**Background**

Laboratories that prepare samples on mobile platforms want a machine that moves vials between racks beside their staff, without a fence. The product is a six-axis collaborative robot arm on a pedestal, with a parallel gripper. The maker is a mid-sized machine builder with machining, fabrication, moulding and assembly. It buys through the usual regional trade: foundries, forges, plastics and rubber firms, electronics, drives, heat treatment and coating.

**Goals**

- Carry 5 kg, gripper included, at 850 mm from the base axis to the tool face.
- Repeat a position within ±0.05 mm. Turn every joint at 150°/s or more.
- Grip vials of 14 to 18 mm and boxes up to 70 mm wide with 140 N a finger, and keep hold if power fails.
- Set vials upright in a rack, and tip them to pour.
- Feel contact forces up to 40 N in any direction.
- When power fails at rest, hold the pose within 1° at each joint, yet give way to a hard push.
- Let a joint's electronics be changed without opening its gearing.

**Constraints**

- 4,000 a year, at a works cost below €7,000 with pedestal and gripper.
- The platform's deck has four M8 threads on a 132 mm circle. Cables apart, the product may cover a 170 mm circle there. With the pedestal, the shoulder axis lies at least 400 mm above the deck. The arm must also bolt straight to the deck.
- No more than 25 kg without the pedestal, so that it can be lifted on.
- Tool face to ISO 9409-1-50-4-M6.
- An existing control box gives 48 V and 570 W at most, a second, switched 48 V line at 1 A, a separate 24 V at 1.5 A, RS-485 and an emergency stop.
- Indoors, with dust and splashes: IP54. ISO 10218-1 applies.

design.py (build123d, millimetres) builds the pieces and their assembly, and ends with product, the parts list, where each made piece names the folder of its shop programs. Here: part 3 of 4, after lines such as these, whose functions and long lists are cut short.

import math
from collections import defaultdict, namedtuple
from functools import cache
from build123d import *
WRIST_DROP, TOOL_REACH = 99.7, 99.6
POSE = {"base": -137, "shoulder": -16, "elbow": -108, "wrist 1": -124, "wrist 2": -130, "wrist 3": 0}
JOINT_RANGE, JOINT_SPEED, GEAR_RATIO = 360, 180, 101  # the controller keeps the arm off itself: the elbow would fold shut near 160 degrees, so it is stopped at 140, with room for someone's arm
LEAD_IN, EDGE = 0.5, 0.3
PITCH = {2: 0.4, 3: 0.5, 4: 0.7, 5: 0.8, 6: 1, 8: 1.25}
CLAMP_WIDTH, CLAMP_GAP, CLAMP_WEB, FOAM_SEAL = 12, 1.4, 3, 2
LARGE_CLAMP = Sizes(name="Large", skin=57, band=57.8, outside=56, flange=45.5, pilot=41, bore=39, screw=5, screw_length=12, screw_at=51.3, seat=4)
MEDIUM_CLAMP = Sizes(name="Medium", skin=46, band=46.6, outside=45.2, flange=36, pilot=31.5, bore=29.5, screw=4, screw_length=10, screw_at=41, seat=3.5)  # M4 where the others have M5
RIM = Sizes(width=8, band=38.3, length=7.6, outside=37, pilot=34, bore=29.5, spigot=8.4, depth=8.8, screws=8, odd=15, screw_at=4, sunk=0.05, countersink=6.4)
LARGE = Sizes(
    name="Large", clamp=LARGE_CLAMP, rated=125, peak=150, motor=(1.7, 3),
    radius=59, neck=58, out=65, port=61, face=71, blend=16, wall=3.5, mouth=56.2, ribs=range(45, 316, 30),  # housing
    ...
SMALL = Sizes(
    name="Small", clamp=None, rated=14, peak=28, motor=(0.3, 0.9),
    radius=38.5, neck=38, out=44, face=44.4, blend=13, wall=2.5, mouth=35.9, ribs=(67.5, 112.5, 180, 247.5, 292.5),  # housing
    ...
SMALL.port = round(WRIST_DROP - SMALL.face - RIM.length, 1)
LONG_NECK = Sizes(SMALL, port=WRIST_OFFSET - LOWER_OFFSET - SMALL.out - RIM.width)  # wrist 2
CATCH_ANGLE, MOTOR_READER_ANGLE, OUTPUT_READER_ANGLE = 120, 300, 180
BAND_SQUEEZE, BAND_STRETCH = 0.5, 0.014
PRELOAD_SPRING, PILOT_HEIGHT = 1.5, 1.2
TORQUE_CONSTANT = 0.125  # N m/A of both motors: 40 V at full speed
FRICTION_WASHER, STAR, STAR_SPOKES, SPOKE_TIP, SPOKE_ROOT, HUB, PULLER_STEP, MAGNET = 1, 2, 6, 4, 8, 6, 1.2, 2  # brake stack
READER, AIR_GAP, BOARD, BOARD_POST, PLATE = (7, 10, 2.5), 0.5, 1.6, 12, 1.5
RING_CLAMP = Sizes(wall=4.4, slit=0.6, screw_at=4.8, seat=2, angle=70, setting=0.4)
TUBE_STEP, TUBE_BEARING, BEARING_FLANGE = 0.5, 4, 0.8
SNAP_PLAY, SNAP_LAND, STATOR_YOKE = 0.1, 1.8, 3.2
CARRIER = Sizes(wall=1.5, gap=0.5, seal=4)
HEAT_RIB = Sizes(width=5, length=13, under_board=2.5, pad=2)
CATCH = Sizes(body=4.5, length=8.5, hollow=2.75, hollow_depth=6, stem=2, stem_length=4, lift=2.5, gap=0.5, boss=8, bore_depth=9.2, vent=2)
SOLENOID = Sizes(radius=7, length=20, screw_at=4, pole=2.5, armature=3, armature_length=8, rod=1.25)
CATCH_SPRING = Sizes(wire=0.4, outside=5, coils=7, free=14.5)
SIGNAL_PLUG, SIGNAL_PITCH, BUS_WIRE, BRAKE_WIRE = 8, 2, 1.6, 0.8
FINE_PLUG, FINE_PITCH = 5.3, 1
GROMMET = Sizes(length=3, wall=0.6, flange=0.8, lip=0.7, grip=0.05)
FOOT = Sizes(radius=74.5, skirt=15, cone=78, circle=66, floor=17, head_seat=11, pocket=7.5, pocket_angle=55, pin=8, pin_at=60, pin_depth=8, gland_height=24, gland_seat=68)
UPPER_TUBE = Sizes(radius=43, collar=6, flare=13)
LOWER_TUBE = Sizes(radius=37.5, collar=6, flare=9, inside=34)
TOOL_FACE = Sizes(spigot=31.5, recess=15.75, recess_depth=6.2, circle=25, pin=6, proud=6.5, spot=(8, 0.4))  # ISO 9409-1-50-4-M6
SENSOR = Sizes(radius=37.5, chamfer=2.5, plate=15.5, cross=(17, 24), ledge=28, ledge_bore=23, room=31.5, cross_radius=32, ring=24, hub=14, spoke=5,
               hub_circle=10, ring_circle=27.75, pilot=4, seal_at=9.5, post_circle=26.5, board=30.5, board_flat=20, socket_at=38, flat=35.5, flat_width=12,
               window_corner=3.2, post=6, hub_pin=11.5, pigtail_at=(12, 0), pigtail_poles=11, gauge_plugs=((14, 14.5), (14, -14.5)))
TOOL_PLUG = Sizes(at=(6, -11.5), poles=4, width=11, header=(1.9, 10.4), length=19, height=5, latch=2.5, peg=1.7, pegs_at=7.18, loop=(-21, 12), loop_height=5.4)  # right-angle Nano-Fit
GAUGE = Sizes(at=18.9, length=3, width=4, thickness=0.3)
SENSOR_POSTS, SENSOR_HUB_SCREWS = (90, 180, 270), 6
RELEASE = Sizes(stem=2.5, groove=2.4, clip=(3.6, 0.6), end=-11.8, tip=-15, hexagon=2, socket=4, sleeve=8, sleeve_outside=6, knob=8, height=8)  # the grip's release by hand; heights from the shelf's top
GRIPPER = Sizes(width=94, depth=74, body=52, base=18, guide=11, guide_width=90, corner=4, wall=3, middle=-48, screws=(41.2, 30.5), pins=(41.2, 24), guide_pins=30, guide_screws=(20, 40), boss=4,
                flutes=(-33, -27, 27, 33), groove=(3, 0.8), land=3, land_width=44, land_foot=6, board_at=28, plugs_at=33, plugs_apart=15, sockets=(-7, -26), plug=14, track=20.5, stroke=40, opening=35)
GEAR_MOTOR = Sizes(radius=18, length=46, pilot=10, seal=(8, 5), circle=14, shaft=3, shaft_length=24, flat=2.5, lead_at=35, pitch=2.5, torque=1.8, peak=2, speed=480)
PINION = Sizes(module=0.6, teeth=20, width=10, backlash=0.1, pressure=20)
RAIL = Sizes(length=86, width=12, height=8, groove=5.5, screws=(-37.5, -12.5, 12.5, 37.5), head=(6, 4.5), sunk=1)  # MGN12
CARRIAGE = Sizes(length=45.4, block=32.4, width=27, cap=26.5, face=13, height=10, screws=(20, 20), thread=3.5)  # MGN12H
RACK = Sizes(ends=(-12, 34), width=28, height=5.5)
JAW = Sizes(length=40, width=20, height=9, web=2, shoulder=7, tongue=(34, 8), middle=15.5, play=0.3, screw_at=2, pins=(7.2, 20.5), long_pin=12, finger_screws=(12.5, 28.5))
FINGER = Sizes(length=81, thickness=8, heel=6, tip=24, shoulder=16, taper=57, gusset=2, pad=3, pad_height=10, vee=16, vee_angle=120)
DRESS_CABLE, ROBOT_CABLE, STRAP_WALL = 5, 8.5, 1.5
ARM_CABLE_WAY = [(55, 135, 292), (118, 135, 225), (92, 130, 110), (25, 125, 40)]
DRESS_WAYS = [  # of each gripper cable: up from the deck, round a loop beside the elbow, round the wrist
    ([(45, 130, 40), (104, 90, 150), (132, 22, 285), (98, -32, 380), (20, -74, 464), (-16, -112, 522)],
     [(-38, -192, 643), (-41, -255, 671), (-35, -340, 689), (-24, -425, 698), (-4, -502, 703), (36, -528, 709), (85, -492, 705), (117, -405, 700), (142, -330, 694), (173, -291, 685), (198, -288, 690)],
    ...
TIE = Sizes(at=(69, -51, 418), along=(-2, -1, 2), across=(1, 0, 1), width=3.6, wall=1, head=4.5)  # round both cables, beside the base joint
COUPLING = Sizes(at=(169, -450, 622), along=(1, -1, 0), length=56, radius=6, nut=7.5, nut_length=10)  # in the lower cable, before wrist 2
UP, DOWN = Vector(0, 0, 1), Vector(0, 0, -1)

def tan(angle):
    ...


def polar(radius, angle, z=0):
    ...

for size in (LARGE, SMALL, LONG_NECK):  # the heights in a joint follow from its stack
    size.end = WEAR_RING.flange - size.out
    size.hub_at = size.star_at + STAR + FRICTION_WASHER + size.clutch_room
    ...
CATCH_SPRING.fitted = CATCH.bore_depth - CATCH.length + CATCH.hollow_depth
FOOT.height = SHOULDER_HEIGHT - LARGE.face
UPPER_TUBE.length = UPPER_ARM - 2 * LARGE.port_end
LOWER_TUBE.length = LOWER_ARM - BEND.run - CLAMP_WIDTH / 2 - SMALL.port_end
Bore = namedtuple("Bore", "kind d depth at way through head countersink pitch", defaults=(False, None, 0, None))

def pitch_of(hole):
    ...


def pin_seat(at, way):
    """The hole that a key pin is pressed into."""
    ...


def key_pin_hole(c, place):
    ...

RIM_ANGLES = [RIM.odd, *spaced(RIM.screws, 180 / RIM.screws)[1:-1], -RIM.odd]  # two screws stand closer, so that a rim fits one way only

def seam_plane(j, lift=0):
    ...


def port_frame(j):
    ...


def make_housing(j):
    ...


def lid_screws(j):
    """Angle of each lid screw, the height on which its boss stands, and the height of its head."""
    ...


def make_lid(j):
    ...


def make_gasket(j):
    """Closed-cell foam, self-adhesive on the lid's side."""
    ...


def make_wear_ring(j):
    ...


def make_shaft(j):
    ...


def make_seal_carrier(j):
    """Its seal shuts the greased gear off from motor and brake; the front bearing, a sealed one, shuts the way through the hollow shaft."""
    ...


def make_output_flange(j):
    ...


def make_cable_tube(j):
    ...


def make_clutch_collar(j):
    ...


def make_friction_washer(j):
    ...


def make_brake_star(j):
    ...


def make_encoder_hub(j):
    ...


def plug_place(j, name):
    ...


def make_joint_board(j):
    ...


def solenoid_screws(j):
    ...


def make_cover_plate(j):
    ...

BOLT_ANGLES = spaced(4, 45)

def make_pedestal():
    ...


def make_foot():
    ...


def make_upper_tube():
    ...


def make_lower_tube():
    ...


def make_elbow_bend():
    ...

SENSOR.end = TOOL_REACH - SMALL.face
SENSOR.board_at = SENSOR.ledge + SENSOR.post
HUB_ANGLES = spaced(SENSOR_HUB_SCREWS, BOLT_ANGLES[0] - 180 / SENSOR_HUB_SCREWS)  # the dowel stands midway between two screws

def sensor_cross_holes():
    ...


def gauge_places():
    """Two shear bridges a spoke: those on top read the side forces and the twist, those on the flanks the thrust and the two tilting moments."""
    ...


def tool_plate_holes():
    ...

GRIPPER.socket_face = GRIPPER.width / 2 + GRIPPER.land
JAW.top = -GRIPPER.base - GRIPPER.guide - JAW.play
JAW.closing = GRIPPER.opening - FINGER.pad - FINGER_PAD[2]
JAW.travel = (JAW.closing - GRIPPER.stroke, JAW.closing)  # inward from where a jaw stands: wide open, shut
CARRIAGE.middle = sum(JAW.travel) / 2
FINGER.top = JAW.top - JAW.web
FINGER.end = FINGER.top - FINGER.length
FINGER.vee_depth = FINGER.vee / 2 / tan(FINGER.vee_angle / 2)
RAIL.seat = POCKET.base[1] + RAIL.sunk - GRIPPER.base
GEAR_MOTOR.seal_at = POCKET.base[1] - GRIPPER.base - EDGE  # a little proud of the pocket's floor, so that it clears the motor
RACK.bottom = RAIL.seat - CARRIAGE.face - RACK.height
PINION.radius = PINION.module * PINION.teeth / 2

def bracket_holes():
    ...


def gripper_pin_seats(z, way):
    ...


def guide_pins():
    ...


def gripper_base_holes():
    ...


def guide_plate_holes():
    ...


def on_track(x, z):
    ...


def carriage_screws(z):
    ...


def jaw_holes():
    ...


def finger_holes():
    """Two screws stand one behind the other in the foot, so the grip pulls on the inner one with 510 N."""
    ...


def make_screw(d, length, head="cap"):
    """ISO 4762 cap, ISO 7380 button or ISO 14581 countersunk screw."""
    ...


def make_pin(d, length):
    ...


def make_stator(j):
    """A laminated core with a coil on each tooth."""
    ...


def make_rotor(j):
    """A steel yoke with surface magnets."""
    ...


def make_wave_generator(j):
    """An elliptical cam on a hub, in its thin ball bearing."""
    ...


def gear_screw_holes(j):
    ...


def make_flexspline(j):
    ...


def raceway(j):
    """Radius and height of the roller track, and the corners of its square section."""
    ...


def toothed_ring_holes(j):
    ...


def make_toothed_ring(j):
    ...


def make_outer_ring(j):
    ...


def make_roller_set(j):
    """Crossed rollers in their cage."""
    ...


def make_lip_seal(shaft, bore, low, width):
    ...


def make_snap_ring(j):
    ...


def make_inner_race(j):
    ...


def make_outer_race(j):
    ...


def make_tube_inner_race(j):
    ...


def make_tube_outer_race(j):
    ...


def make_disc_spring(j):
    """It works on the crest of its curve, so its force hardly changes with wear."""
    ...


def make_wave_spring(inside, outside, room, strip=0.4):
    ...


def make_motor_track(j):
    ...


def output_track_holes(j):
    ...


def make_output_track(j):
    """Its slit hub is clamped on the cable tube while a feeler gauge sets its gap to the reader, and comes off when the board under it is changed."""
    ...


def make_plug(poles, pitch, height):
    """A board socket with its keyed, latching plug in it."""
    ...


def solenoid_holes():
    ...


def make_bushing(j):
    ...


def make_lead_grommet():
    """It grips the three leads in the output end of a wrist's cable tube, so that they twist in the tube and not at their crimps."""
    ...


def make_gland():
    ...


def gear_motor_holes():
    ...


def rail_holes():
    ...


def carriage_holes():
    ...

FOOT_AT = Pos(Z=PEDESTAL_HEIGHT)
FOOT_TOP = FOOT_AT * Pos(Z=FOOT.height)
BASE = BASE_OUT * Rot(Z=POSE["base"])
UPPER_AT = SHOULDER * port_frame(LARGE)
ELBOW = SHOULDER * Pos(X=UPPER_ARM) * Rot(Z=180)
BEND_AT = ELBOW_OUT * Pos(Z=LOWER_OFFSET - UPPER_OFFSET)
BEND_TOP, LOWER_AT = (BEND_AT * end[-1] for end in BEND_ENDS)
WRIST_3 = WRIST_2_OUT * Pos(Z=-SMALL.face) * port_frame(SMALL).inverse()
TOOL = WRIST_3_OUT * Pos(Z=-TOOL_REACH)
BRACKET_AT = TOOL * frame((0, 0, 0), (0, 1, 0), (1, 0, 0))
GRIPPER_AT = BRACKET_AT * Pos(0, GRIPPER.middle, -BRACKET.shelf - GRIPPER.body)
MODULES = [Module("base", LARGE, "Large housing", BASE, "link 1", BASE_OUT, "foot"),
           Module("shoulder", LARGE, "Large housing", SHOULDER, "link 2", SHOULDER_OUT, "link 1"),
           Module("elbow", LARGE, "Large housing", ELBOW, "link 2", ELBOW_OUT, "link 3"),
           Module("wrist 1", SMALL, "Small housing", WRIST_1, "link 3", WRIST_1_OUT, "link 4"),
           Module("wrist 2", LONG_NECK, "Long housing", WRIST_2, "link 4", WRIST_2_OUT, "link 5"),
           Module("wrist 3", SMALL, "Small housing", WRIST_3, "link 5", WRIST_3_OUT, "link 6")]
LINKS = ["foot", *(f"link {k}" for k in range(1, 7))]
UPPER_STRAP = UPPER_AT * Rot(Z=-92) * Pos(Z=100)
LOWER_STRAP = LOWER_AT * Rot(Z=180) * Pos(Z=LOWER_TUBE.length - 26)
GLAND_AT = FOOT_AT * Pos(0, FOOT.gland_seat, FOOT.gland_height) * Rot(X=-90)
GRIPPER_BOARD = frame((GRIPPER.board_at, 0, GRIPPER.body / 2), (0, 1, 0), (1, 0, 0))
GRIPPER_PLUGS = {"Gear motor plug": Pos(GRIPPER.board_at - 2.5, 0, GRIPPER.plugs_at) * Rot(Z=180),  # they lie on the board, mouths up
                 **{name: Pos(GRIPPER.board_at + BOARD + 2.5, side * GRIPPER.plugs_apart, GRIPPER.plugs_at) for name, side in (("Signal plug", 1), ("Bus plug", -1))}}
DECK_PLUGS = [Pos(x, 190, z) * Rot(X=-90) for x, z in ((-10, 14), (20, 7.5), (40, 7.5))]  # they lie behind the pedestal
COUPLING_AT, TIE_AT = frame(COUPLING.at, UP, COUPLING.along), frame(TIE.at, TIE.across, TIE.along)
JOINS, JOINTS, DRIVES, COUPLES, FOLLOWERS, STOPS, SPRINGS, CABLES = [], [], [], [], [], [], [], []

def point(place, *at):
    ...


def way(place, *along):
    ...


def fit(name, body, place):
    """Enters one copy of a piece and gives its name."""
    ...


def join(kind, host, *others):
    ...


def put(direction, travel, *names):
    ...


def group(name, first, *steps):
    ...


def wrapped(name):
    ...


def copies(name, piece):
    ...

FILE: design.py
# ======== Fitting: each function enters copies, joins and joints, and gives its steps of the order

def fit_module(m):
    j, place, size = m.sizes, m.place, m.sizes.name
    up, down = way(place, UP), way(place, DOWN)
    spin, slip, latch, push = (f"{m.name} {body}" for body in ("rotor", "clutch", "brake", "plunger"))

    def fixed(name, at=Pos()):
        return fit(name, m.link, place * at)

    def spinning(name, z=0):
        return fit(f"{size} {name}", spin, place * Pos(Z=z))

    def output(name, at=Pos()):
        return fit(f"{size} {name}", m.output_link, m.output * at)

    housing, stator = fixed(m.housing), fixed(f"{size} stator")
    shaft, rotor, cam = spinning("motor shaft"), spinning("rotor"), spinning("wave generator")
    rear = spinning("bearing inner ring", j.back), fixed(f"{size} bearing outer ring", Pos(Z=j.back))
    front = spinning("bearing inner ring", j.front), output("bearing outer ring", Pos(Z=j.front))
    spline, outer, rollers, seal, wear = (fixed(f"{size} {name}") for name in ("flexspline", "gear outer ring", "roller set", "lip seal", "wear ring"))
    toothed, flange, tube = (output(name) for name in ("toothed ring", "output flange", "cable tube"))
    snap, carrier = fixed(f"{size} snap ring"), fixed(f"{size} seal carrier")
    shaft_seal = fixed(f"{size} shaft seal", Pos(Z=j.seat + CARRIER.gap + CARRIER.wall - EDGE) * Rot(X=180))
    in_plate = Pos(Z=j.plate_at - BEARING_FLANGE)
    steady = output("tube bearing inner ring", in_plate), fixed(f"{size} tube bearing outer ring", in_plate)
    pads = [fixed("Thermal pad", Pos(*at, j.board_at - HEAT_RIB.under_board)) for at in j.heat_ribs]
    clocked = place * Rot(Z=RING_CLAMP.angle)
    track = fit(f"{size} output encoder ring", m.output_link, clocked)
    track_screw = fit("Encoder screw", m.output_link, clocked * Pos(output_track_holes(j)[0].at + (0, RING_CLAMP.seat, 0)) * Rot(X=-90))
    preload = output("preload spring", Pos(Z=j.front - PRELOAD_SPRING))
    gear_screws = [fixed(f"{size} gear screw", Pos(h.at.X, h.at.Y, j.outer_face) * Rot(X=180)) for h in gear_screw_holes(j)]
    flange_screws = [output("flange screw", Pos(h.at + DOWN * j.out_grip) * Rot(X=180)) for h in toothed_ring_holes(j)]
    clutch = [spinning("clutch collar"), spinning("friction washer", j.star_at - FRICTION_WASHER), fit(f"{size} brake star", slip, place * Pos(Z=j.star_at)),
              spinning("friction washer", j.star_at + STAR), spinning("clutch spring", j.hub_at - j.clutch_room)]
    hub, magnet = spinning("encoder hub"), spinning("motor encoder ring")
    board, plate, bushing = fixed(f"{size} joint board", Pos(Z=j.board_at)), fixed(f"{size} cover plate", Pos(Z=j.plate_at)), output("grommet", Pos(Z=j.tube_top))
    grips = [] if j.clamp else [fit("Lead grommet", m.output_link, m.output * Pos(Z=j.hub_end))]
    under = fixed("Encoder reader", Rot(Z=MOTOR_READER_ANGLE) * Pos(j.reader, 0, j.board_at - READER[2]))
    on_top = [fixed("Encoder reader", Rot(Z=OUTPUT_READER_ANGLE) * Pos(j.reader, 0, j.board_top)), *(fixed(plug_name(j, name), plug_place(j, name)) for name in j.plugs)]
    posts = [fixed("Board standoff", Pos(polar(j.pillar, a, j.board_top))) for a in j.pillars]
    lid_posts = [fixed("Board standoff" if j.lid_post == BOARD_POST else "Lid standoff", Pos(polar(j.pillar, a, j.plate_at + PLATE))) for a, stand, _ in lid_screws(j) if stand > j.plate_at + PLATE]
    at_catch, floor = Rot(Z=CATCH_ANGLE) * Pos(X=j.catch), j.guide_top - CATCH.bore_depth
    catch, plunger = fit("Brake catch", latch, place * at_catch * Pos(Z=j.guide_top)), fit("Solenoid plunger", push, place * at_catch * Pos(Z=j.plate_at))
    spring, coil = fixed("Catch spring", at_catch * Pos(Z=floor)), fixed("Solenoid", at_catch * Pos(Z=j.plate_at))
    coil_screws = [fixed("Solenoid screw", Pos(p.X, p.Y, j.plate_at + PLATE)) for p in solenoid_screws(j)]

    join("press", housing, stator)  # shrunk in, and wet with retaining compound as well
    join("press", shaft, rotor, cam, hub, rear[0], front[0])
    join("press", housing, carrier, wear)
    join("press", carrier, shaft_seal)
    join("press", flange, tube)
    join("clamp", tube, track)
    join("press", outer, seal)
    join("press", plate, steady[1])
    join("press", tube, bushing, *grips)
    join("glue", housing, *pads)
    join("glue", hub, magnet)
    join("glue", shaft, clutch[0])
    join("solder", board, under, *on_top)  # only the sockets are soldered; their plugs latch in and pull out
    on, moves = sorted((m.link, m.output_link), key=LINKS.index)
    JOINTS.extend([{"name": m.name, "type": "hinge", "on": on, "moves": moves, "at": point(place, 0, 0, raceway(j)[1]), "axis": up, "range": [side * JOINT_RANGE - POSE[m.name] for side in (-1, 1)]},
                   {"name": spin, "type": "hinge", "on": m.link, "moves": spin, "at": point(place, 0, 0, j.back), "axis": up},
                   {"name": slip, "type": "hinge", "on": spin, "moves": slip, "at": point(place, 0, 0, j.star_at + STAR / 2), "axis": up, "holds_by": [clutch[3], clutch[2]]},
                   *({"name": name, "type": "slide", "on": m.link, "moves": name, "at": point(place * at_catch, 0, 0, z), "axis": up, "range": [0, CATCH.lift]}
                     for name, z in ((latch, j.guide_top), (push, j.plate_at - SOLENOID.length)))])
    FOLLOWERS.append({"joint": latch, "between": [catch, plunger], "toward": 1})
    DRIVES.append({"joint": m.name, "by": [stator, rotor], "rated": j.rated, "peak": j.peak, "speed": JOINT_SPEED, "brake": True})
    COUPLES.append({"follows": spin, "drive": m.name, "ratio": GEAR_RATIO if on == m.link else -GEAR_RATIO, "between": [cam, toothed if on == m.link else spline], "unit": True})
    STOPS.extend({"joint": push, "at": at, "between": [plunger, coil]} for at in (0, CATCH.lift))
    SPRINGS.append({"copy": spring, "from": [m.link, point(place * at_catch, 0, 0, floor)], "to": [latch, point(place * at_catch, 0, 0, floor + CATCH_SPRING.fitted)]})
    # No press force passes a bearing's balls: a sleeve backs the rear inner ring as the shaft goes in, the shaft's bare front end stands on the anvil
    # as the hub goes on, and its rear end as the wave generator and the front bearing do.
    return [group(spin, shaft, put(up, 60, rotor)),
            group(f"{m.name} seal", carrier, put(up, 15, shaft_seal)),
            group(f"{m.name} output", flange, put(up, 30, tube)),
            group(f"{m.name} board", board, put(down, 10, under), put(up, 10, *on_top)),
            group(f"{m.name} plate", plate, put(down, 10, *steady), put(down, 10, coil, plunger), put(up, 15, *coil_screws)),
            group(m.name, housing, put(down, 80, *rear), put(down, 80, snap), put(down, 80, stator), put(down, 100, f"@{spin}"), put(down, 50, f"@{m.name} seal"),
                  *(put(up, 65, piece) for piece in (spring, catch, *clutch, hub)),
                  put(down, 50, spline, outer, rollers, toothed, cam), put(down, 30, seal), put(down, 50, *gear_screws),
                  put(down, 20, *front), put(down, 20, preload), put(down, 130, f"@{m.name} output"), put(down, 35, *flange_screws), put(down, 25, wear),
                  *(put(up, 60, piece) for piece in (magnet, *pads, f"@{m.name} board")), put(up, 40, track), put(way(clocked, 0, 1, 0), 12, track_screw),
                  put(up, 50, *posts), put(up, 50, f"@{m.name} plate"), put(up, 20, bushing), *(put(down, 10, grip) for grip in grips), put(up, 40, *lid_posts),
                  *([fit_key_pin(j.clamp, place * port_frame(j), m.link, housing)] if j.clamp else []))]


def plug_name(j, name):
    """A wrist board's inlet is keyed unlike its outlet, so that no lead can feed it behind its fuse."""
    kind = "inlet" if (j.name, name) == (SMALL.name, "port power") else name.split()[-1]
    return {"bus": "Bus plug", "brake": "Signal plug"}.get(kind, f"{j.name} {kind} plug")


def fit_lid(m):
    j, up = m.sizes, way(m.place, UP)
    gasket = fit(f"{j.name} lid gasket", m.link, m.place * Location(seam_plane(j)))
    lid = fit(f"{j.name} lid", m.link, m.place)
    screws = [fit(f"{j.name} lid screw", m.link, m.place * Pos(polar(j.pillar, a, head))) for a, _, head in lid_screws(j)]
    join("glue", lid, gasket)
    return [group(f"{m.name} lid", lid, put(-up, 15, gasket)), put(up, 55, f"@{m.name} lid"), put(up, 30, *screws)]


def fit_pins(seats, place, link, host):
    """Presses a key pin into each of a piece's seats, which all look one way."""
    pins = [fit("Key pin", link, place * Location(Plane(origin=h.at + h.way * h.depth, z_dir=-h.way))) for h in seats]
    join("press", host, *pins)
    return put(way(place, -seats[0].way), 15, *pins)


def fit_key_pin(c, place, link, socket):
    return fit_pins(key_pin_hole(c, Pos()), place, link, socket)


def fit_clamp(c, place, link, *flanges):
    sides = [place * Rot(Z=a) for a in (0, 180)]
    halves = [fit(f"{c.name} clamp half", link, side) for side in sides]
    seals = [fit(f"{c.name} foam seal", link, place * Pos(x, CLAMP_GAP / 2) * Rot(X=90)) for x in (c.screw_at, -c.screw_at)]
    screws = [fit(f"{c.name} clamp screw", link, side * Pos(c.screw_at, c.seat) * Rot(X=-90)) for side in sides]
    band = fit(f"{c.name} flat ring", link, place * Pos(Z=-(CLAMP_WIDTH + BAND_SQUEEZE) / 2))
    for half in halves:
        join("clamp", half, *flanges)
    join("glue", halves[0], *seals)
    left, right = (way(side, 0, 1, 0) for side in sides)
    return [put(left, 70, halves[0]), put(right, 70, *seals), put(right, 70, halves[1]), put(left, 50, screws[0]), put(right, 50, screws[1]), wrapped(band)]


def fit_rim(place, link):
    seats = [place * Rot(Z=a) * Pos(RIM.outside - RIM.sunk, 0, -RIM.screw_at) * Rot(Y=90) for a in RIM_ANGLES]
    return [*(put(way(seat, UP), 15, fit("Rim screw", link, seat)) for seat in seats), wrapped(fit("Small flat ring", link, place * Pos(Z=-RIM.length - BAND_SQUEEZE / 2)))]


def fit_foot():
    pedestal, foot = fit("Pedestal", "foot", Pos()), fit("Foot", "foot", FOOT_AT)
    pins = [fit("Foot pin", "foot", FOOT_AT * Pos(polar(FOOT.pin_at, a, -FOOT.pin_depth - 1))) for a in (0, 180)]
    bolts = [fit("Foot bolt", "foot", FOOT_AT * Pos(polar(FOOT.circle, a, FOOT.head_seat))) for a in BOLT_ANGLES]
    gland = fit("Cable gland", "foot", GLAND_AT)
    join("press", pedestal, *pins)
    return [{"put": [pedestal]}, put(UP, 20, *pins), put(UP, 20, foot), put(UP, 120, *bolts),
            put(way(GLAND_AT, UP), 25, gland), fit_key_pin(LARGE_CLAMP, FOOT_TOP, "foot", foot)]


def fit_sensor():
    s, up, down = SENSOR, way(TOOL, UP), way(TOOL, DOWN)

    def part(name, at=Pos()):
        return fit(name, "link 6", TOOL * at)

    body, cross, plate, seal = part("Sensor body"), part("Sensor cross"), part("Tool plate"), part("Tool seal", Pos(Z=s.seal_at))
    gauges = [part("Strain gauge", place) for place in gauge_places()]
    hub_screws = [part("Sensor hub screw", Pos(polar(s.hub_circle, a, s.cross[1]))) for a in HUB_ANGLES]
    ring_screws = [part("Sensor ring screw", Pos(polar(s.ring_circle, a, s.ledge))) for a in BOLT_ANGLES]
    posts = [part("Tool standoff", Pos(polar(s.post_circle, a, s.ledge))) for a in SENSOR_POSTS]
    board = part("Tool board", Pos(Z=s.board_at))
    board_screws = [part("Tool board screw", Pos(polar(s.post_circle, a, s.board_at + BOARD))) for a in SENSOR_POSTS]
    plugs = [part(name, Pos(*at, s.board_at + BOARD)) for name, at in (("Tool plug", TOOL_PLUG.at), ("Pigtail plug", s.pigtail_at), *(("Gauge plug", at) for at in s.gauge_plugs))]
    socket = part("Tool socket", Pos(s.flat, 0, s.socket_at) * Rot(Y=90))
    join("glue", cross, *gauges)
    join("solder", board, *plugs)
    return [group("gauged cross", cross, *({"put": [gauge], "path": [way(TOOL * place, UP), up * 15]} for gauge, place in zip(gauges, gauge_places())), fit_pins(sensor_cross_holes()[-1:], TOOL, "link 6", cross)),
            group("spring body", plate, wrapped(seal), fit_pins(tool_plate_holes()[-1:], TOOL, "link 6", plate), put(up, 15, "@gauged cross"), put(up, 25, *hub_screws)),
            group("tool board", board, put(up, 10, *plugs)),
            group("sensor flange", body, put(down, 30, "@spring body"), put(up, 45, *ring_screws), put(up, 45, *posts), put(up, 35, "@tool board"), put(up, 35, *board_screws), put(way(TOOL, 1, 0, 0), 20, socket))]


def fit_gripper():
    g, up, down, right, front = GRIPPER, way(GRIPPER_AT, UP), way(GRIPPER_AT, DOWN), way(GRIPPER_AT, 1, 0, 0), way(TOOL, DOWN)

    def part(name, at=Pos(), body="link 6"):
        return fit(name, body, GRIPPER_AT * at)

    def screws(name, holes, place=GRIPPER_AT, body="link 6"):
        return [fit(name, body, place * Location(Plane(origin=h.at + h.way * h.head[1], z_dir=-h.way))) for h in holes if h.head]

    bracket, pin = fit("Bracket", "link 6", BRACKET_AT), fit("Tool pin", "link 6", TOOL * Pos(TOOL_FACE.circle, 0, -5))
    body, base, guide, motor = (part(name) for name in ("Gripper body", "Gripper base", "Guide plate", "Gear motor"))
    shaft, pinion = (part(name, body="pinion") for name in ("Gear motor shaft", "Pinion"))
    board = part("Gripper board", GRIPPER_BOARD)
    seal = part("Gripper seal")
    knob, sleeve, clip = (fit(name, "link 6", BRACKET_AT * Pos(Y=GRIPPER.middle)) for name in ("Release knob", "Release sleeve", "Release clip"))
    sockets = [part(name, Pos(g.socket_face, 0, g.body + z) * Rot(Y=90)) for name, z in zip(("Gripper socket", "Gripper bus socket"), g.sockets)]
    plugs = [part(*plug) for plug in GRIPPER_PLUGS.items()]
    join("solder", board, *plugs)
    join("press", bracket, pin)
    join("press", base, seal)
    join("glue", bracket, sleeve)
    join("press", sleeve, knob)  # a light grip, which a hand overcomes
    join("glue", shaft, pinion)  # the flat carries the torque
    feed = math.radians(PINION.radius)
    JOINTS.append({"name": "grip", "type": "hinge", "on": "link 6", "moves": "pinion", "at": GRIPPER_AT.position, "axis": up, "range": [at / feed for at in JAW.travel]})
    DRIVES.append({"joint": "grip", "by": [motor, shaft], "rated": GEAR_MOTOR.torque, "peak": GEAR_MOTOR.peak, "speed": GEAR_MOTOR.speed, "brake": True})
    aside, slides, jaws = [], [], []
    for name, side in (("right jaw", GRIPPER_AT), ("left jaw", GRIPPER_AT * Rot(Z=180))):
        rail, (carriage, rack, jaw, finger) = fit("Guide rail", "link 6", side), (fit(piece, name, side) for piece in ("Carriage", "Rack", "Jaw", "Finger"))
        long_pin = fit("Jaw pin", name, side * Pos(on_track(JAW.pins[1], (RACK.bottom + FINGER.top - JAW.long_pin) / 2)))
        pads = [fit("Finger pad", name, side * Pos(g.opening - FINGER.pad, y * (FINGER.vee + FINGER.tip) / 4, FINGER.end + FINGER.pad_height / 2) * Rot(Y=-90)) for y in (-1, 1)]
        rack_screws = [fit("Rack screw", name, side * Pos(at) * Rot(X=180)) for at in carriage_screws(RACK.bottom)]
        inward = way(side, -1, 0, 0)
        join("press", jaw, long_pin)
        join("glue", finger, *pads)
        JOINTS.append({"name": name, "type": "slide", "on": "link 6", "moves": name, "at": point(side, on_track(CARRIAGE.middle, RAIL.seat - RAIL.height)), "axis": inward, "range": list(JAW.travel)})
        COUPLES.append({"follows": name, "drive": "grip", "ratio": feed, "between": [rack, pinion]})
        STOPS.extend({"joint": name, "at": at, "between": [jaw, guide]} for at in JAW.travel)
        aside += [group(name, jaw, put(up, 15, long_pin), fit_pins(jaw_holes()[-1:], side, name, jaw)), group(f"{name} finger", finger, put(inward, 10, *pads))]
        slides += [put(down, 30, rail, carriage), *(put(down, 30, screw) | {"aside": {carriage: inward * JAW.travel[x > 0]}} for screw, x in zip(screws("Rail screw", rail_holes(), side), RAIL.screws)),
                   put(down, 20, rack), put(down, 20, *rack_screws)]
        jaws += [put(down, 20, f"@{name}"), put(down, 35, *screws("Jaw screw", jaw_holes(), side, name)), put(down, 15, f"@{name} finger"), put(down, 100, *screws("Finger screw", finger_holes(), side, name))]
    return [*aside, group("gripper body", body, put(right, 15, *sockets), *(fit_pins(gripper_pin_seats(*end), GRIPPER_AT, "link 6", body) for end in ((0, UP), (g.body, DOWN)))),
            group("gripper board", board, put(-right, 10, plugs[0]), put(right, 10, *plugs[1:])),
            group("gripper", base, fit_pins([pin_seat(at, UP) for at in guide_pins()], GRIPPER_AT, "link 6", base), put(up, 15, seal), put(up, 30, motor, shaft), put(down, 30, *screws("Gear motor screw", gripper_base_holes()[4:])),
                  put(down, 20, pinion), *slides, put(up, 55, "@gripper body"), put(down, 40, *screws("Base screw", gripper_base_holes()[:4])),
                  put(down, 15, guide), put(down, 40, *screws("Guide screw", guide_plate_holes())), put(up, 60, "@gripper board"), *jaws),
            group("bracket", bracket, put(-front, 15, pin), put(up, 20, sleeve), put(up, 40, knob), put(down, 15, clip)), put(front, 20, "@bracket"), put(front, 85, *screws("Tool screw", bracket_holes()[:4], BRACKET_AT)),
            put(down, 40, "@gripper"), put(up, 60, *screws("Gripper screw", bracket_holes()[5:], BRACKET_AT))]


def fit_arm():
    """The whole order: the modules first, each on its own, then the chain from the foot outward."""
    large, medium = LARGE_CLAMP, MEDIUM_CLAMP
    steps = [step for m in MODULES for step in fit_module(m)] + fit_sensor()
    upper, bend, lower = fit("Upper tube", "link 2", UPPER_AT), fit("Elbow bend", "link 3", BEND_AT), fit("Lower tube", "link 3", LOWER_AT)
    steps += [group("bend", bend, fit_key_pin(large, BEND_TOP, "link 3", bend), fit_key_pin(medium, LOWER_AT, "link 3", bend)), *fit_foot()]
    for piece, side, c, place, link, flanges in (("@base", UP, large, FOOT_TOP, "foot", ("Foot-1", "Large output flange-1")),
                                                 ("@shoulder", UP, large, BASE * port_frame(LARGE), "link 1", ("Large housing-1", "Large output flange-2")),
                                                 (upper, UP, large, UPPER_AT, "link 2", ("Large housing-2", upper)),
                                                 ("@elbow", DOWN, large, ELBOW * port_frame(LARGE), "link 2", ("Large housing-3", upper)),
                                                 ("@bend", DOWN, large, BEND_TOP, "link 3", (bend, "Large output flange-3")),
                                                 (lower, UP, medium, LOWER_AT, "link 3", (bend, lower))):
        steps += [put(way(place, side), 25, piece), *fit_clamp(c, place, link, *flanges)]
    for piece, place, link in [*((f"@{m.name}", m.place * port_frame(m.sizes), m.link) for m in MODULES[3:]), ("@sensor flange", TOOL * Pos(Z=SENSOR.end), "link 6")]:
        steps += [put(way(place, DOWN), 25, piece), *fit_rim(place, link)]
    steps += [step for m in MODULES for step in fit_lid(m)] + fit_gripper()
    for name, link, place, host in (("Upper strap", "link 2", UPPER_STRAP, upper), ("Lower strap", "link 3", LOWER_STRAP, lower), ("Wrist strap", "link 5", WRIST_3 * port_frame(SMALL), "Small flat ring-3")):
        join("tie", host, strap := fit(name, link, place))  # closed by hook and loop
        steps.append({"put": [strap], "in_place": "tied"})
    steps.append({"put": [fit("Cable tie", "link 1", TIE_AT)], "in_place": "tied"})
    steps.append(put(Vector(-1, -1, 0).normalized(), 30, fit("Cable coupling", "link 4", COUPLING_AT)))
    return steps + [put(UP, 30, *(fit(name, "foot", place) for name, place in zip(("Arm cable plug", "Gripper cable plug", "Gripper bus plug"), DECK_PLUGS)))]


# ======== Cables

def lay(d, finish, corners):
    """A wire through corners (link, point), each rounded as widely as its two straights allow, up to six wire diameters."""
    points = [p for _, p in corners]
    runs = [b - a for a, b in zip(points, points[1:])]
    turns = [0, *(tan(a.get_angle(b) / 2) + 0.001 for a, b in zip(runs, runs[1:])), 0]
    radii = [min(run.length / (a + b), 6 * d) for run, a, b in zip(runs, turns, turns[1:])]
    through = [[*corners[0], runs[0].normalized()]]
    for k, (link, p) in enumerate(corners[1:], 1):
        reach = turns[k] * min(radii[k - 1:k + 1])
        for run, side in zip(runs[k - 1:k + 1], (-1, 1)):
            spot = p + run.normalized() * side * reach
            if (spot - through[-1][1]).length > 0.5:
                through.append([link, spot, run.normalized()])
    CABLES.append({"d": d, "finish": finish, "through": through})


def spots(link, place, *points):
    return [(link, point(place, p)) for p in points]


def cores(j):
    """The wires from board to board: diameter, colour, plug, side of the plug, and offset from the axis of the cable tube."""
    return [(j.wire, "red plastic", "power", 1, Vector(0, 0.6 * j.wire)), (j.wire, "black plastic", "power", -1, Vector(0, -0.6 * j.wire)), (BUS_WIRE, "white plastic", "bus", 0, Vector(-j.wire, 0))]


def plug_mouth(j, name, offset=0):
    return point(plug_place(j, name), 0, offset, j.plug_height if name.endswith(("power", "motor")) else SIGNAL_PLUG)


def raised(p, z):
    return Vector(p.X, p.Y, z)

def to_port(m, core):
    """From a board over its edge, down beside the motor and out through the port's window."""
    j, (_, _, plug, side, offset) = m.sizes, core
    start, crest = plug_mouth(j, f"port {plug}", side * j.power_pitch / 2), j.board_top + j.plug_height + 3.3 * j.wire
    low = point(port_frame(j), offset)
    return spots(m.link, m.place, start, raised(start, crest), (j.lane, start.Y, crest), (j.lane, low.Y, low.Z))


def to_output(m, core):
    """From a board over the cover plate and down the cable tube, in which the wire twists."""
    j, (_, _, plug, side, offset) = m.sizes, core
    start, crest = plug_mouth(j, f"shaft {plug}", side * j.power_pitch / 2), j.board_top + j.plug_height + max(3.3 * j.wire, 9)
    inlet = point(Rot(Z=j.plugs[f"shaft {plug}"][0]), offset)
    return spots(m.link, m.place, start, raised(start, crest), raised(inlet, crest), raised(inlet, j.track_at)) + spots(m.output_link, m.output, raised(offset, j.ring_face))


def to_tool(core):
    """From the grommet of wrist 3 round a flat loop to the tool plug; the loop is the slack for plugging it before the rim is shut."""
    p, (_, _, _, side, offset), top = TOOL_PLUG, core, SENSOR.board_at + BOARD
    lane, pole = {1: (1, -1.5), -1: (0, -0.5), 0: (-1, 1)}[side]
    out, z = 1.1 * lane * SMALL.wire, top + p.loop_height
    x, y, end = p.loop[0] - out, p.loop[1] + out, Vector(*p.at, top) + (-p.length, pole * SMALL.power_pitch, p.height / 2)
    return spots("link 6", TOOL, raised(offset, TOOL_REACH + SMALL.hub_end + GROMMET.length), raised(offset, z), (out, y, z), (x, y, z), (x, end.Y, end.Z), end)


def lay_harness():
    base, shoulder, elbow, wrist_1, wrist_2, wrist_3 = MODULES
    for core in cores(LARGE):
        offset = core[-1]
        inlet = spots("foot", FOOT_AT, raised(offset, FOOT.gland_height - offset.Y), (offset.X, FOOT.gland_seat + 13, FOOT.gland_height - offset.Y))
        for corners in (to_output(base, core) + inlet, to_port(base, core) + to_output(shoulder, core)[::-1], to_port(shoulder, core) + to_port(elbow, core)[::-1]):
            lay(*core[:2], corners)
    for core in cores(SMALL):
        offset = core[-1]
        bend = spots("link 3", BEND_AT, raised(offset, -offset.X))
        for corners in (to_output(elbow, core) + bend + to_port(wrist_1, core)[::-1], to_output(wrist_1, core) + to_port(wrist_2, core)[::-1],
                        to_output(wrist_2, core) + to_port(wrist_3, core)[::-1], to_output(wrist_3, core) + to_tool(core)):
            lay(*core[:2], corners)
    for m in MODULES:
        j = m.sizes
        for k, colour in ((-1, "blue"), (0, "yellow"), (1, "green")):
            start, rise = (polar(r, j.lead_angle, j.core[1] + j.end_turn / 2) + polar(1.05 * k * j.phase, j.lead_angle + 90) for r in (j.stator - STATOR_YOKE, j.leads))
            end = plug_mouth(j, "motor", k * j.motor_pitch)
            lay(j.phase, f"{colour} plastic", spots(m.link, m.place, start, rise, raised(rise, end.Z + 3.5 * j.phase), raised(end, end.Z + 3.5 * j.phase), end))
        for side in (-1, 1):
            end, crest = plug_mouth(j, "brake", side * SIGNAL_PITCH / 2), j.plate_at - 1
            middle = polar(j.catch, CATCH_ANGLE, crest) + Vector(0, side, 0)
            start = middle + (raised(end, crest) - middle).normalized() * SOLENOID.radius
            lay(BRAKE_WIRE, "black plastic", spots(m.link, m.place, start, raised(end, crest), end))


def lay_tool_leads():
    """The gauges' leads come up past the flat of the tool board. The gripper's lie in loops, so that they are plugged before its board slides home."""
    s, g, m = SENSOR, GRIPPER, GEAR_MOTOR
    under, mouth = s.ledge + 2.5, s.board_at + BOARD + FINE_PLUG
    for k, place in enumerate(gauge_places()):
        (x, y), start = s.gauge_plugs[k // 4], point(place, 0, 0, GAUGE.thickness + k % 2 * BRAKE_WIRE / 2)
        end = Vector(x, y + (k % 4 - 2) * FINE_PITCH, mouth)
        rise = Vector(s.board_flat + 2.5, end.Y, under)
        lay(BRAKE_WIRE, "white plastic", spots("link 6", TOOL, start, raised(start, under), rise, raised(rise, mouth + 3), raised(end, mouth + 3), end))
    start, end = Vector(s.flat - 7, 0, s.socket_at), Vector(*s.pigtail_at, mouth)
    lay(1.2, "grey plastic", spots("link 6", TOOL, start, start - (3, 0, 0), end + (7, 0, 4), raised(end, mouth + 4), end))
    mouth, crest, lane = g.plugs_at + SIGNAL_PLUG, g.body - 2.5, g.depth / 2 - g.wall - 1.5
    for z, name in zip(g.sockets, ("Signal plug", "Bus plug")):
        start, end = Vector(g.socket_face - 7, 0, g.body + z), raised(GRIPPER_PLUGS[name].position, mouth)
        side, low = math.copysign(lane, end.Y), start.Z - 16
        lay(BUS_WIRE, "grey plastic", spots("link 6", GRIPPER_AT, start, (end.X, 0, start.Z), (end.X, 0, low), (end.X, side, low), (end.X, side, crest), raised(end, crest), end))
    end, loop = raised(GRIPPER_PLUGS["Gear motor plug"].position, mouth), m.radius + 3
    lay(2.5, "black plastic", spots("link 6", GRIPPER_AT, (2 - m.radius, 0, m.lead_at), (-end.X, 0, m.lead_at), (-end.X, loop, m.lead_at), (0, loop, crest), (end.X, loop, crest), raised(end, crest), end))


def drape(d, *stations):
    """A hanging cable through stations (link, point, direction); without a direction it follows its neighbours."""
    through = []
    for k, (link, at, *along) in enumerate(stations):
        at = Vector(at)
        along = along[0] if along else (at - Vector(stations[k - 1][1])).normalized() + (Vector(stations[k + 1][1]) - at).normalized()
        through.append([link, at, along.normalized()])
    CABLES.append({"d": d, "finish": "black rubber", "through": through})


def lay_outer_cables():
    back = way(GLAND_AT, UP)
    drape(ROBOT_CABLE, ("foot", point(GLAND_AT, 0, 0, 13), back), ("foot", point(GLAND_AT, 0, 0, 25), back), *(("foot", p) for p in ARM_CABLE_WAY), ("foot", DECK_PLUGS[0].position, back))
    for side, plug, z, (rise, span, loop) in zip((-1, 1), DECK_PLUGS[1:], GRIPPER.sockets, DRESS_WAYS):

        def strapped(link, place, tube, *heights):
            return [(link, point(place, tube.radius + DRESS_CABLE / 2 + 0.1, side * (DRESS_CABLE / 2 + 0.1), h), way(place, UP)) for h in heights]

        head = [("foot", plug.position, -back), *(("foot", p) for p in rise[:-2]), ("link 1", point(TIE_AT, side * (DRESS_CABLE / 2 + 0.1), 0, 0), way(TIE_AT, UP)), *(("link 1", p) for p in rise[-2:]),
                *strapped("link 2", UPPER_STRAP, UPPER_TUBE, -11, 11), *(("link 2", p) for p in span[:-3]), *(("link 3", p) for p in span[-3:]),
                *strapped("link 3", LOWER_STRAP, LOWER_TUBE, -11, 11), *(("link 4", p) for p in loop[:2])]
        tail = [*(("link 4", p) for p in loop[2:-2]), *(("link 6", p) for p in loop[-2:]),
                ("link 6", point(GRIPPER_AT, GRIPPER.socket_face + GRIPPER.plug, 0, GRIPPER.body + z), way(GRIPPER_AT, -1, 0, 0))]
        before, behind = (("link 4", point(COUPLING_AT, 0, 0, end * COUPLING.length / 2), way(COUPLING_AT, UP)) for end in (-1, 1))
        for stations in ([*head, before], [behind, *tail]) if side > 0 else [head + tail]:
            drape(DRESS_CABLE, *stations)


# ======== What each piece is

BRIGHT, GREY, BLUE, BLACK = "aluminium", "#6c6d70 paint", "#7fb2d9 plastic", "#1c1c1e anodised aluminium"
WROUGHT, DIE_CAST = "aluminium 6061-T6", "aluminium A380"
PLATED = ("Foot bolt", "lid screw", "Tool screw", "Base screw", "Guide screw", "Gear motor screw", "Rail screw", "Rack screw", "Jaw screw", "Finger screw")


def threads(holes):
    return [{"male": False, "d": h.d, "pitch": pitch_of(h), "from": h.at, "to": h.at + h.way * h.depth} for h in holes]


def stud(d, pitch, start, end):
    return [{"male": True, "d": d, "pitch": pitch, "from": [0, 0, start], "to": [0, 0, end]}]


def unit(what, material, finish, grams, **more):
    return {"bought": what, "material": material, "finish": finish, "grams": grams, **more}


def standoff(length, tail=6):
    bore = Bore("tapped", 3, min(length - 1.5, 7), UP * length, DOWN)
    return unit(f"hexagon spacer M3 x {length}, male and female", "brass", "nickel", length / 8, threads=stud(3, PITCH[3], 0, -tail) + threads([bore]))


def piece_list():
    made = {"Pedestal": (WROUGHT, "#b4b5b3 anodised aluminium"), "Foot": (WROUGHT, BRIGHT), "Upper tube": (WROUGHT, BRIGHT), "Lower tube": (WROUGHT, BRIGHT), "Elbow bend": ("aluminium A356", GREY),
            "Long housing": (DIE_CAST, GREY), "Brake catch": ("cold-heading steel C10C", "blackened steel"), "Catch spring": ("spring steel", "steel"),
            "Sensor body": (WROUGHT, BRIGHT), "Sensor cross": ("aluminium 7075-T6", BRIGHT), "Tool plate": ("aluminium 7075-T6", BRIGHT), "Tool board": ("FR4", "green plastic"),
            "Bracket": (WROUGHT, BLACK), "Gripper body": ("aluminium 6063-T6", "#666d6c anodised aluminium"), "Gripper base": (WROUGHT, BLACK), "Guide plate": (WROUGHT, BLACK),
            "Release knob": ("free-cutting steel 11SMnPb30", "zinc steel"), "Pinion": ("alloy steel 42CrMo4", "nickel"), "Rack": ("alloy steel 42CrMo4", "nickel"), "Jaw": ("aluminium 7075-T6", BLACK), "Finger": (WROUGHT, BLACK), "Gripper board": ("FR4", "green plastic"),
            "Finger pad": ("rubber NBR", "black rubber"), **{f"{size} flat ring": ("rubber NBR", "black rubber") for size in ("Large", "Medium", "Small")}}
    standard = {"Foot bolt": "ISO4762 M8x25", "Foot pin": "ISO2338 8x16", "Key pin": "ISO2338 3x6", "Tool pin": "ISO2338 6x10", "Solenoid screw": "ISO4762 M2x5", "Encoder screw": "ISO4762 M2x5",
                "Sensor hub screw": "ISO4762 M4x12", "Sensor ring screw": "ISO4762 M4x10", "Tool board screw": "ISO7380 M3x5", "Tool seal": "ORING 61.5x1.5", "Tool screw": "ISO4762 M6x12",
                "Gripper screw": "ISO4762 M4x12", "Base screw": "ISO4762 M3x12", "Guide screw": "ISO4762 M3x16", "Gear motor screw": "ISO4762 M3x8", "Jaw screw": "ISO4762 M3x12", "Finger screw": "ISO4762 M4x14",
                "Rail screw": "ISO4762 M3x8", "Rack screw": "ISO7380 M3x8", "Jaw pin": "ISO2338 3x12"}
    gear_motor = f"brushless gear motor 24 V 25 W, 36 mm, planetary 50:1, {GEAR_MOTOR.torque} N m, stainless D shaft, with encoder and a holding brake of 0.05 to 0.1 N m on the rotor, whose rear end has a {RELEASE.hexagon} mm hexagon socket"
    solenoid = f"tubular push solenoid 12 V 2 W, {2 * SOLENOID.radius} x {SOLENOID.length}, 5 N at {CATCH.lift} mm on a pulse of four times its voltage, 7 N held"
    guide = f"stainless miniature linear ball guide MGN12H, rail {RAIL.length} long, greased, with wipers, 36.3 N m in pitch and yaw"
    bought = {"Rim screw": unit("countersunk screw ISO 14581 M3 x 8, six-lobe T10", "steel", "zinc steel", 0.5, threads=stud(3, PITCH[3], -1.65, -8)),
              "Gear motor": unit(gear_motor, "steel", "blackened steel", 210, threads=threads(gear_motor_holes())), "Gear motor shaft": unit(gear_motor, "steel", "steel", 9),
              "Gripper seal": unit(f"rotary lip seal {2 * GEAR_MOTOR.shaft} x {2 * GEAR_MOTOR.seal[0]} x {GEAR_MOTOR.seal[1]}", "rubber NBR", "black rubber", 1),
              "Release sleeve": unit("self-adhesive closed-cell foam sleeve 12 x 5 x 8.5", "foam", "black foam", 0.1),
              "Release clip": unit("circlip DIN 471 5 x 0.6", "spring steel", "blackened steel", 0.1, flexible=True),
              "Board standoff": standoff(BOARD_POST), "Lid standoff": standoff(SMALL.lid_post), "Tool standoff": standoff(SENSOR.post, 3.5),
              "Solenoid": unit(solenoid, "steel", "zinc steel", 17, threads=threads(solenoid_holes())), "Solenoid plunger": unit(solenoid, "steel", "steel", 2),
              "Thermal pad": unit("self-adhesive thermal gap pad 5 x 13 x 2, 3 W/(m K)", "silicone", "grey rubber", 0.4),
              "Lead grommet": unit(f"slit strain relief grommet for three leads in a {2 * SMALL.tube_bore:g} mm hole", "rubber NBR", "black rubber", 0.3),
              "Encoder reader": unit("magnetic encoder read head, SPI, 3.3 V", "epoxy", "black plastic", 0.4),
              "Signal plug": unit("JST PH socket and plug, 2 poles, 2 A", "PA6", "white plastic", 0.3), "Bus plug": unit("JST PH socket and plug, 3 poles, 2 A", "PA6", "white plastic", 0.4),
              "Tool plug": unit("right-angle socket and plug, 4 poles, Nano-Fit, 8 A", "PA6", "white plastic", 3), "Gear motor plug": unit("JST XH socket and plug, 9 poles, 3 A", "PA6", "white plastic", 1.5),
              "Small inlet plug": unit("socket and plug, 2 poles, Nano-Fit, 8 A, black key", "PA6", "black plastic", 2),
              "Gauge plug": unit("JST SH socket and plug, 10 poles, 1 A", "PA6", "white plastic", 0.3), "Pigtail plug": unit(f"JST SH socket and plug, {SENSOR.pigtail_poles} poles, 1 A a pole", "PA6", "white plastic", 0.3),
              "Guide rail": unit(guide, "steel", "steel", 55), "Carriage": unit(guide, "steel", "steel", 54, threads=threads(carriage_holes())),
              "Strain gauge": unit("foil strain gauge, full shear bridge, 1 kilohm", "polyimide", "#c8862c plastic", 0.005),
              "Tool socket": unit("M8 panel socket, 8 poles, 30 V 1.5 A, with pigtail and knurled cap", "brass", "nickel", 9, threads=stud(8, 1, 0, -7)),
              **{name: unit(f"M8 panel socket with pigtail and its moulded plug, {poles} poles, 30 V 4 A", "brass", "black plastic", 10, threads=stud(8, 1, 0, -7)) for name, poles in (("Gripper socket", 3), ("Gripper bus socket", 4))},
              "Cable gland": unit("cable gland M16 x 1.5 for 8.5 mm cable", "PA6", "black plastic", 9, threads=stud(16, 1.5, 0, -8)),
              "Arm cable plug": unit("circular plug to the control box, 60 V 20 A and bus pair", "PA6", "black plastic", 60),
              "Gripper cable plug": unit("M12 plug, A-coded, 4 poles, 4 A", "PA6", "black plastic", 15), "Gripper bus plug": unit("M12 plug, B-coded, 5 poles, 4 A", "PA6", "black plastic", 15),
              "Cable tie": unit(f"cable tie {TIE.width} x 100", "PA6", "black plastic", 0.3), "Cable coupling": unit("moulded M12 cable plug in its socket, B-coded, 5 poles, 4 A", "PA6", "black plastic", 14),
              **{f"{where} strap": unit("hook-and-loop cable strap", "fabric", "black fabric", 5) for where in ("Upper", "Lower", "Wrist")}}
    for c in (LARGE_CLAMP, MEDIUM_CLAMP):
        made[f"{c.name} clamp half"] = ("alloy steel 42CrMo4", "blackened steel")
        standard[f"{c.name} clamp screw"] = f"ISO4762 M{c.screw}x{c.screw_length}"
        bought[f"{c.name} foam seal"] = unit(f"self-adhesive foam washer for M{c.screw}", "foam", "black foam", 0.02)
    for j, gear, power, motor, grams in ((LARGE, 25, "XT30, 15 A, 30 A peak", "MR30, 15 A, 30 A peak", (560, 200, 160, 90, 380, 380, 30, 8)),
                                         (SMALL, 14, "Nano-Fit, 8 A, natural key", "Nano-Fit, 8 A", (125, 35, 40, 55, 120, 150, 6, 4))):
        reducer = f"strain wave reducer, high-torque hat type, size {gear}, {GEAR_RATIO}:1, with crossed roller bearing"
        frameless = f"frameless brushless motor 48 V, {2 * j.stator:g} x {j.core[1] - j.core[0]}, {j.motor[0]} N m rated, {j.motor[1]} N m peak, {TORQUE_CONSTANT} N m/A"
        made |= {f"{j.name} {name}": what for name, what in {
            "housing": (DIE_CAST, GREY), "lid": ("PC-ABS", BLUE), "lid gasket": ("foam", "black foam"), "wear ring": ("PTFE", "black plastic" if j.clamp else "white plastic"), "motor shaft": ("alloy steel 42CrMo4", "steel"),
            "output flange": (WROUGHT, BRIGHT), "cable tube": (WROUGHT, BRIGHT), "seal carrier": (WROUGHT, BRIGHT), "clutch collar": ("free-cutting steel 11SMnPb30", "steel"), "friction washer": ("phosphor bronze", "bronze"),
            "brake star": ("steel C45", "blackened steel"), "encoder hub": ("free-cutting steel 11SMnPb30", "steel"), "joint board": ("FR4", "green plastic"), "cover plate": ("aluminium 5052-H32", BRIGHT)}.items()}
        standard |= {f"{j.name} {name}": what for name, what in {
            "bearing inner ring": f"BEARING {j.bearing}", "bearing outer ring": f"BEARING {j.bearing}", "lid screw": f"ISO7380 M3x{j.lid_screw}",
            "gear screw": f"ISO4762 M{j.screw}x{j.gear_screw}", "flange screw": f"ISO4762 M{j.screw}x{j.out_screw}"}.items()}
        bought |= {f"{j.name} {name}": what for name, what in {
            "stator": unit(frameless, "steel", "copper", grams[0]), "rotor": unit(frameless, "steel", "nickel", grams[1]),
            "wave generator": unit(reducer, "steel", "steel", grams[2]), "flexspline": unit(reducer, "steel", "steel", grams[3]),
            "toothed ring": unit(reducer, "steel", "steel", grams[4], threads=threads(toothed_ring_holes(j))),
            "gear outer ring": unit(reducer, "steel", "blackened steel", grams[5]), "roller set": unit(reducer, "steel", "chrome", grams[6]),
            "lip seal": unit(f"rotary lip seal {2 * j.ring:g} x {2 * (j.ring + j.seal):g} x {j.seal}", "rubber NBR", "black rubber", grams[7]),
            "preload spring": unit(f"wave spring washer for bearing {j.bearing}", "spring steel", "steel", j.journal ** 2 / 150, flexible=True),
            "clutch spring": unit(f"disc spring {2 * j.friction - 1:g} x {2 * j.clutch_bore:g} x {j.clutch_strip}, {j.clutch_free} high when free, {j.clutch_force} N at {j.clutch_room} mm", "spring steel", "steel", j.clutch_strip * j.journal ** 2 / 30, flexible=True),
            "shaft seal": unit(f"rotary lip seal {2 * j.shaft_seal[0]} x {2 * j.shaft_seal[1]} x {CARRIER.seal}", "rubber NBR", "black rubber", j.shaft_seal[0] / 4),
            "snap ring": unit(f"snap ring SB {2 * j.bearing_outside:g}, a circlip for bores", "spring steel", "blackened steel", j.snap_ring ** 2, flexible=True),
            **{f"tube bearing {side} ring": unit(f"flanged ball bearing {j.tube_bearing}-2Z", "steel", "steel", j.tube_rings[0] / 4) for side in ("inner", "outer")},
            "motor encoder ring": unit(f"magnetic encoder ring {2 * j.magnet[1]:g} x {2 * j.magnet[0]:g}", "steel", "#3a2f2a plastic", j.magnet[0] / 2),
            "output encoder ring": unit(f"absolute magnetic encoder ring on a clamping hub, bore {2 * (j.tube - TUBE_STEP):g}", "steel", "#3a2f2a plastic", 1.5 * j.magnet[0], threads=threads(output_track_holes(j)[:1])),
            "grommet": unit(f"slit cable grommet for a {2 * j.tube_bore:g} mm hole", "rubber NBR", "black rubber", 0.5),
            "power plug": unit(f"socket and plug, 2 poles, {power}", "PA6", "yellow plastic", 2), "motor plug": unit(f"socket and plug, 3 poles, {motor}", "PA6", "yellow plastic", 3)}.items()}
    return {**{name: {"folder": name.lower().replace(" ", "_"), "material": material, "finish": finish} for name, (material, finish) in made.items()},
            **{name: {"bought": what} | ({"finish": "zinc steel"} if name.endswith(PLATED) else {}) for name, what in standard.items()}, **bought}


if __name__ == "__main__":
    order = fit_arm()
    lay_harness()
    lay_tool_leads()
    lay_outer_cables()
    assembly = Compound(children=[
        *copies("Pedestal", make_pedestal()),  # Pedestal
        *copies("Foot pin", make_pin(FOOT.pin, 16)),  # Foot pin
        *copies("Foot", make_foot()),  # Foot
        *copies("Foot bolt", make_screw(8, 25)),  # Foot bolt
        *copies("Cable gland", make_gland()),  # Cable gland
        *copies("Upper tube", make_upper_tube()),  # Upper tube
        *copies("Elbow bend", make_elbow_bend()),  # Elbow bend
        *copies("Lower tube", make_lower_tube()),  # Lower tube
        *copies("Long housing", make_housing(LONG_NECK)),  # Long housing
        *copies("Large housing", make_housing(LARGE)),  # Large housing
        *copies("Large lid", make_lid(LARGE)),  # Large lid
        *copies("Large lid gasket", make_gasket(LARGE)),  # Large lid gasket
        *copies("Large lid screw", make_screw(3, LARGE.lid_screw, "button")),  # Large lid screw
        *copies("Large stator", make_stator(LARGE)),  # Large stator
        *copies("Large rotor", make_rotor(LARGE)),  # Large rotor
        *copies("Large motor shaft", make_shaft(LARGE)),  # Large motor shaft
        *copies("Large bearing inner ring", make_inner_race(LARGE)),  # Large bearing inner ring
        *copies("Large bearing outer ring", make_outer_race(LARGE)),  # Large bearing outer ring
        *copies("Large preload spring", make_wave_spring(LARGE.race + 0.8, LARGE.bearing_outside - 0.1, PRELOAD_SPRING)),  # Large preload spring
        *copies("Large wave generator", make_wave_generator(LARGE)),  # Large wave generator
        *copies("Large flexspline", make_flexspline(LARGE)),  # Large flexspline
        *copies("Large toothed ring", make_toothed_ring(LARGE)),  # Large toothed ring
        *copies("Large roller set", make_roller_set(LARGE)),  # Large roller set
        *copies("Large gear outer ring", make_outer_ring(LARGE)),  # Large gear outer ring
        *copies("Large lip seal", make_lip_seal(LARGE.ring, LARGE.ring + LARGE.seal, LARGE.outer_face, LARGE.seal)),  # Large lip seal
        *copies("Large seal carrier", make_seal_carrier(LARGE)),  # Large seal carrier
        *copies("Large shaft seal", make_lip_seal(*LARGE.shaft_seal, 0, CARRIER.seal)),  # Large shaft seal
        *copies("Large snap ring", make_snap_ring(LARGE)),  # Large snap ring
        *copies("Large gear screw", make_screw(LARGE.screw, LARGE.gear_screw)),  # Large gear screw
        *copies("Large output flange", make_output_flange(LARGE)),  # Large output flange
        *copies("Large flange screw", make_screw(LARGE.screw, LARGE.out_screw)),  # Large flange screw
        *copies("Large wear ring", make_wear_ring(LARGE)),  # Large wear ring
        *copies("Large cable tube", make_cable_tube(LARGE)),  # Large cable tube
        *copies("Large tube bearing inner ring", make_tube_inner_race(LARGE)),  # Large tube bearing inner ring
        *copies("Large tube bearing outer ring", make_tube_outer_race(LARGE)),  # Large tube bearing outer ring
        *copies("Large clutch collar", make_clutch_collar(LARGE)),  # Large clutch collar
        *copies("Large friction washer", make_friction_washer(LARGE)),  # Large friction washer
        *copies("Large brake star", make_brake_star(LARGE)),  # Large brake star
        *copies("Large clutch spring", make_disc_spring(LARGE)),  # Large clutch spring
        *copies("Large encoder hub", make_encoder_hub(LARGE)),  # Large encoder hub
        *copies("Large motor encoder ring", make_motor_track(LARGE)),  # Large motor encoder ring
        *copies("Large output encoder ring", make_output_track(LARGE)),  # Large output encoder ring
        *copies("Large joint board", make_joint_board(LARGE)),  # Large joint board
        *copies("Large power plug", make_plug(2, LARGE.power_pitch, LARGE.plug_height)),  # Large power plug
        *copies("Large motor plug", make_plug(3, LARGE.motor_pitch, LARGE.plug_height)),  # Large motor plug
        *copies("Large cover plate", make_cover_plate(LARGE)),  # Large cover plate
        *copies("Large grommet", make_bushing(LARGE)),  # Large grommet
        *copies("Small housing", make_housing(SMALL)),  # Small housing
        *copies("Small lid", make_lid(SMALL)),  # Small lid
        *copies("Small lid gasket", make_gasket(SMALL)),  # Small lid gasket
        *copies("Small lid screw", make_screw(3, SMALL.lid_screw, "button")),  # Small lid screw
        *copies("Small stator", make_stator(SMALL)),  # Small stator
        *copies("Small rotor", make_rotor(SMALL)),  # Small rotor
        *copies("Small motor shaft", make_shaft(SMALL)),  # Small motor shaft
        *copies("Small bearing inner ring", make_inner_race(SMALL)),  # Small bearing inner ring
        *copies("Small bearing outer ring", make_outer_race(SMALL)),  # Small bearing outer ring
        *copies("Small preload spring", make_wave_spring(SMALL.race + 0.8, SMALL.bearing_outside - 0.1, PRELOAD_SPRING)),  # Small preload spring
        *copies("Small wave generator", make_wave_generator(SMALL)),  # Small wave generator
        *copies("Small flexspline", make_flexspline(SMALL)),  # Small flexspline
        *copies("Small toothed ring", make_toothed_ring(SMALL)),  # Small toothed ring
        *copies("Small roller set", make_roller_set(SMALL)),  # Small roller set
        *copies("Small gear outer ring", make_outer_ring(SMALL)),  # Small gear outer ring
        *copies("Small lip seal", make_lip_seal(SMALL.ring, SMALL.ring + SMALL.seal, SMALL.outer_face, SMALL.seal)),  # Small lip seal
        *copies("Small seal carrier", make_seal_carrier(SMALL)),  # Small seal carrier
        *copies("Small shaft seal", make_lip_seal(*SMALL.shaft_seal, 0, CARRIER.seal)),  # Small shaft seal
        *copies("Small snap ring", make_snap_ring(SMALL)),  # Small snap ring
        *copies("Small gear screw", make_screw(SMALL.screw, SMALL.gear_screw)),  # Small gear screw
        *copies("Small output flange", make_output_flange(SMALL)),  # Small output flange
        *copies("Small flange screw", make_screw(SMALL.screw, SMALL.out_screw)),  # Small flange screw
        *copies("Small wear ring", make_wear_ring(SMALL)),  # Small wear ring
        *copies("Small cable tube", make_cable_tube(SMALL)),  # Small cable tube
        *copies("Small tube bearing inner ring", make_tube_inner_race(SMALL)),  # Small tube bearing inner ring
        *copies("Small tube bearing outer ring", make_tube_outer_race(SMALL)),  # Small tube bearing outer ring
        *copies("Small clutch collar", make_clutch_collar(SMALL)),  # Small clutch collar
        *copies("Small friction washer", make_friction_washer(SMALL)),  # Small friction washer
        *copies("Small brake star", make_brake_star(SMALL)),  # Small brake star
        *copies("Small clutch spring", make_disc_spring(SMALL)),  # Small clutch spring
        *copies("Small encoder hub", make_encoder_hub(SMALL)),  # Small encoder hub
        *copies("Small motor encoder ring", make_motor_track(SMALL)),  # Small motor encoder ring
        *copies("Small output encoder ring", make_output_track(SMALL)),  # Small output encoder ring
        *copies("Small joint board", make_joint_board(SMALL)),  # Small joint board
        *copies("Small inlet plug", make_plug(2, SMALL.power_pitch, SMALL.plug_height)),  # Small inlet plug
        *copies("Small power plug", make_plug(2, SMALL.power_pitch, SMALL.plug_height)),  # Small power plug
        *copies("Small motor plug", make_plug(3, SMALL.motor_pitch, SMALL.plug_height)),  # Small motor plug
        *copies("Small cover plate", make_cover_plate(SMALL)),  # Small cover plate
        *copies("Small grommet", make_bushing(SMALL)),  # Small grommet
        *copies("Lead grommet", make_lead_grommet()),  # Lead grommet
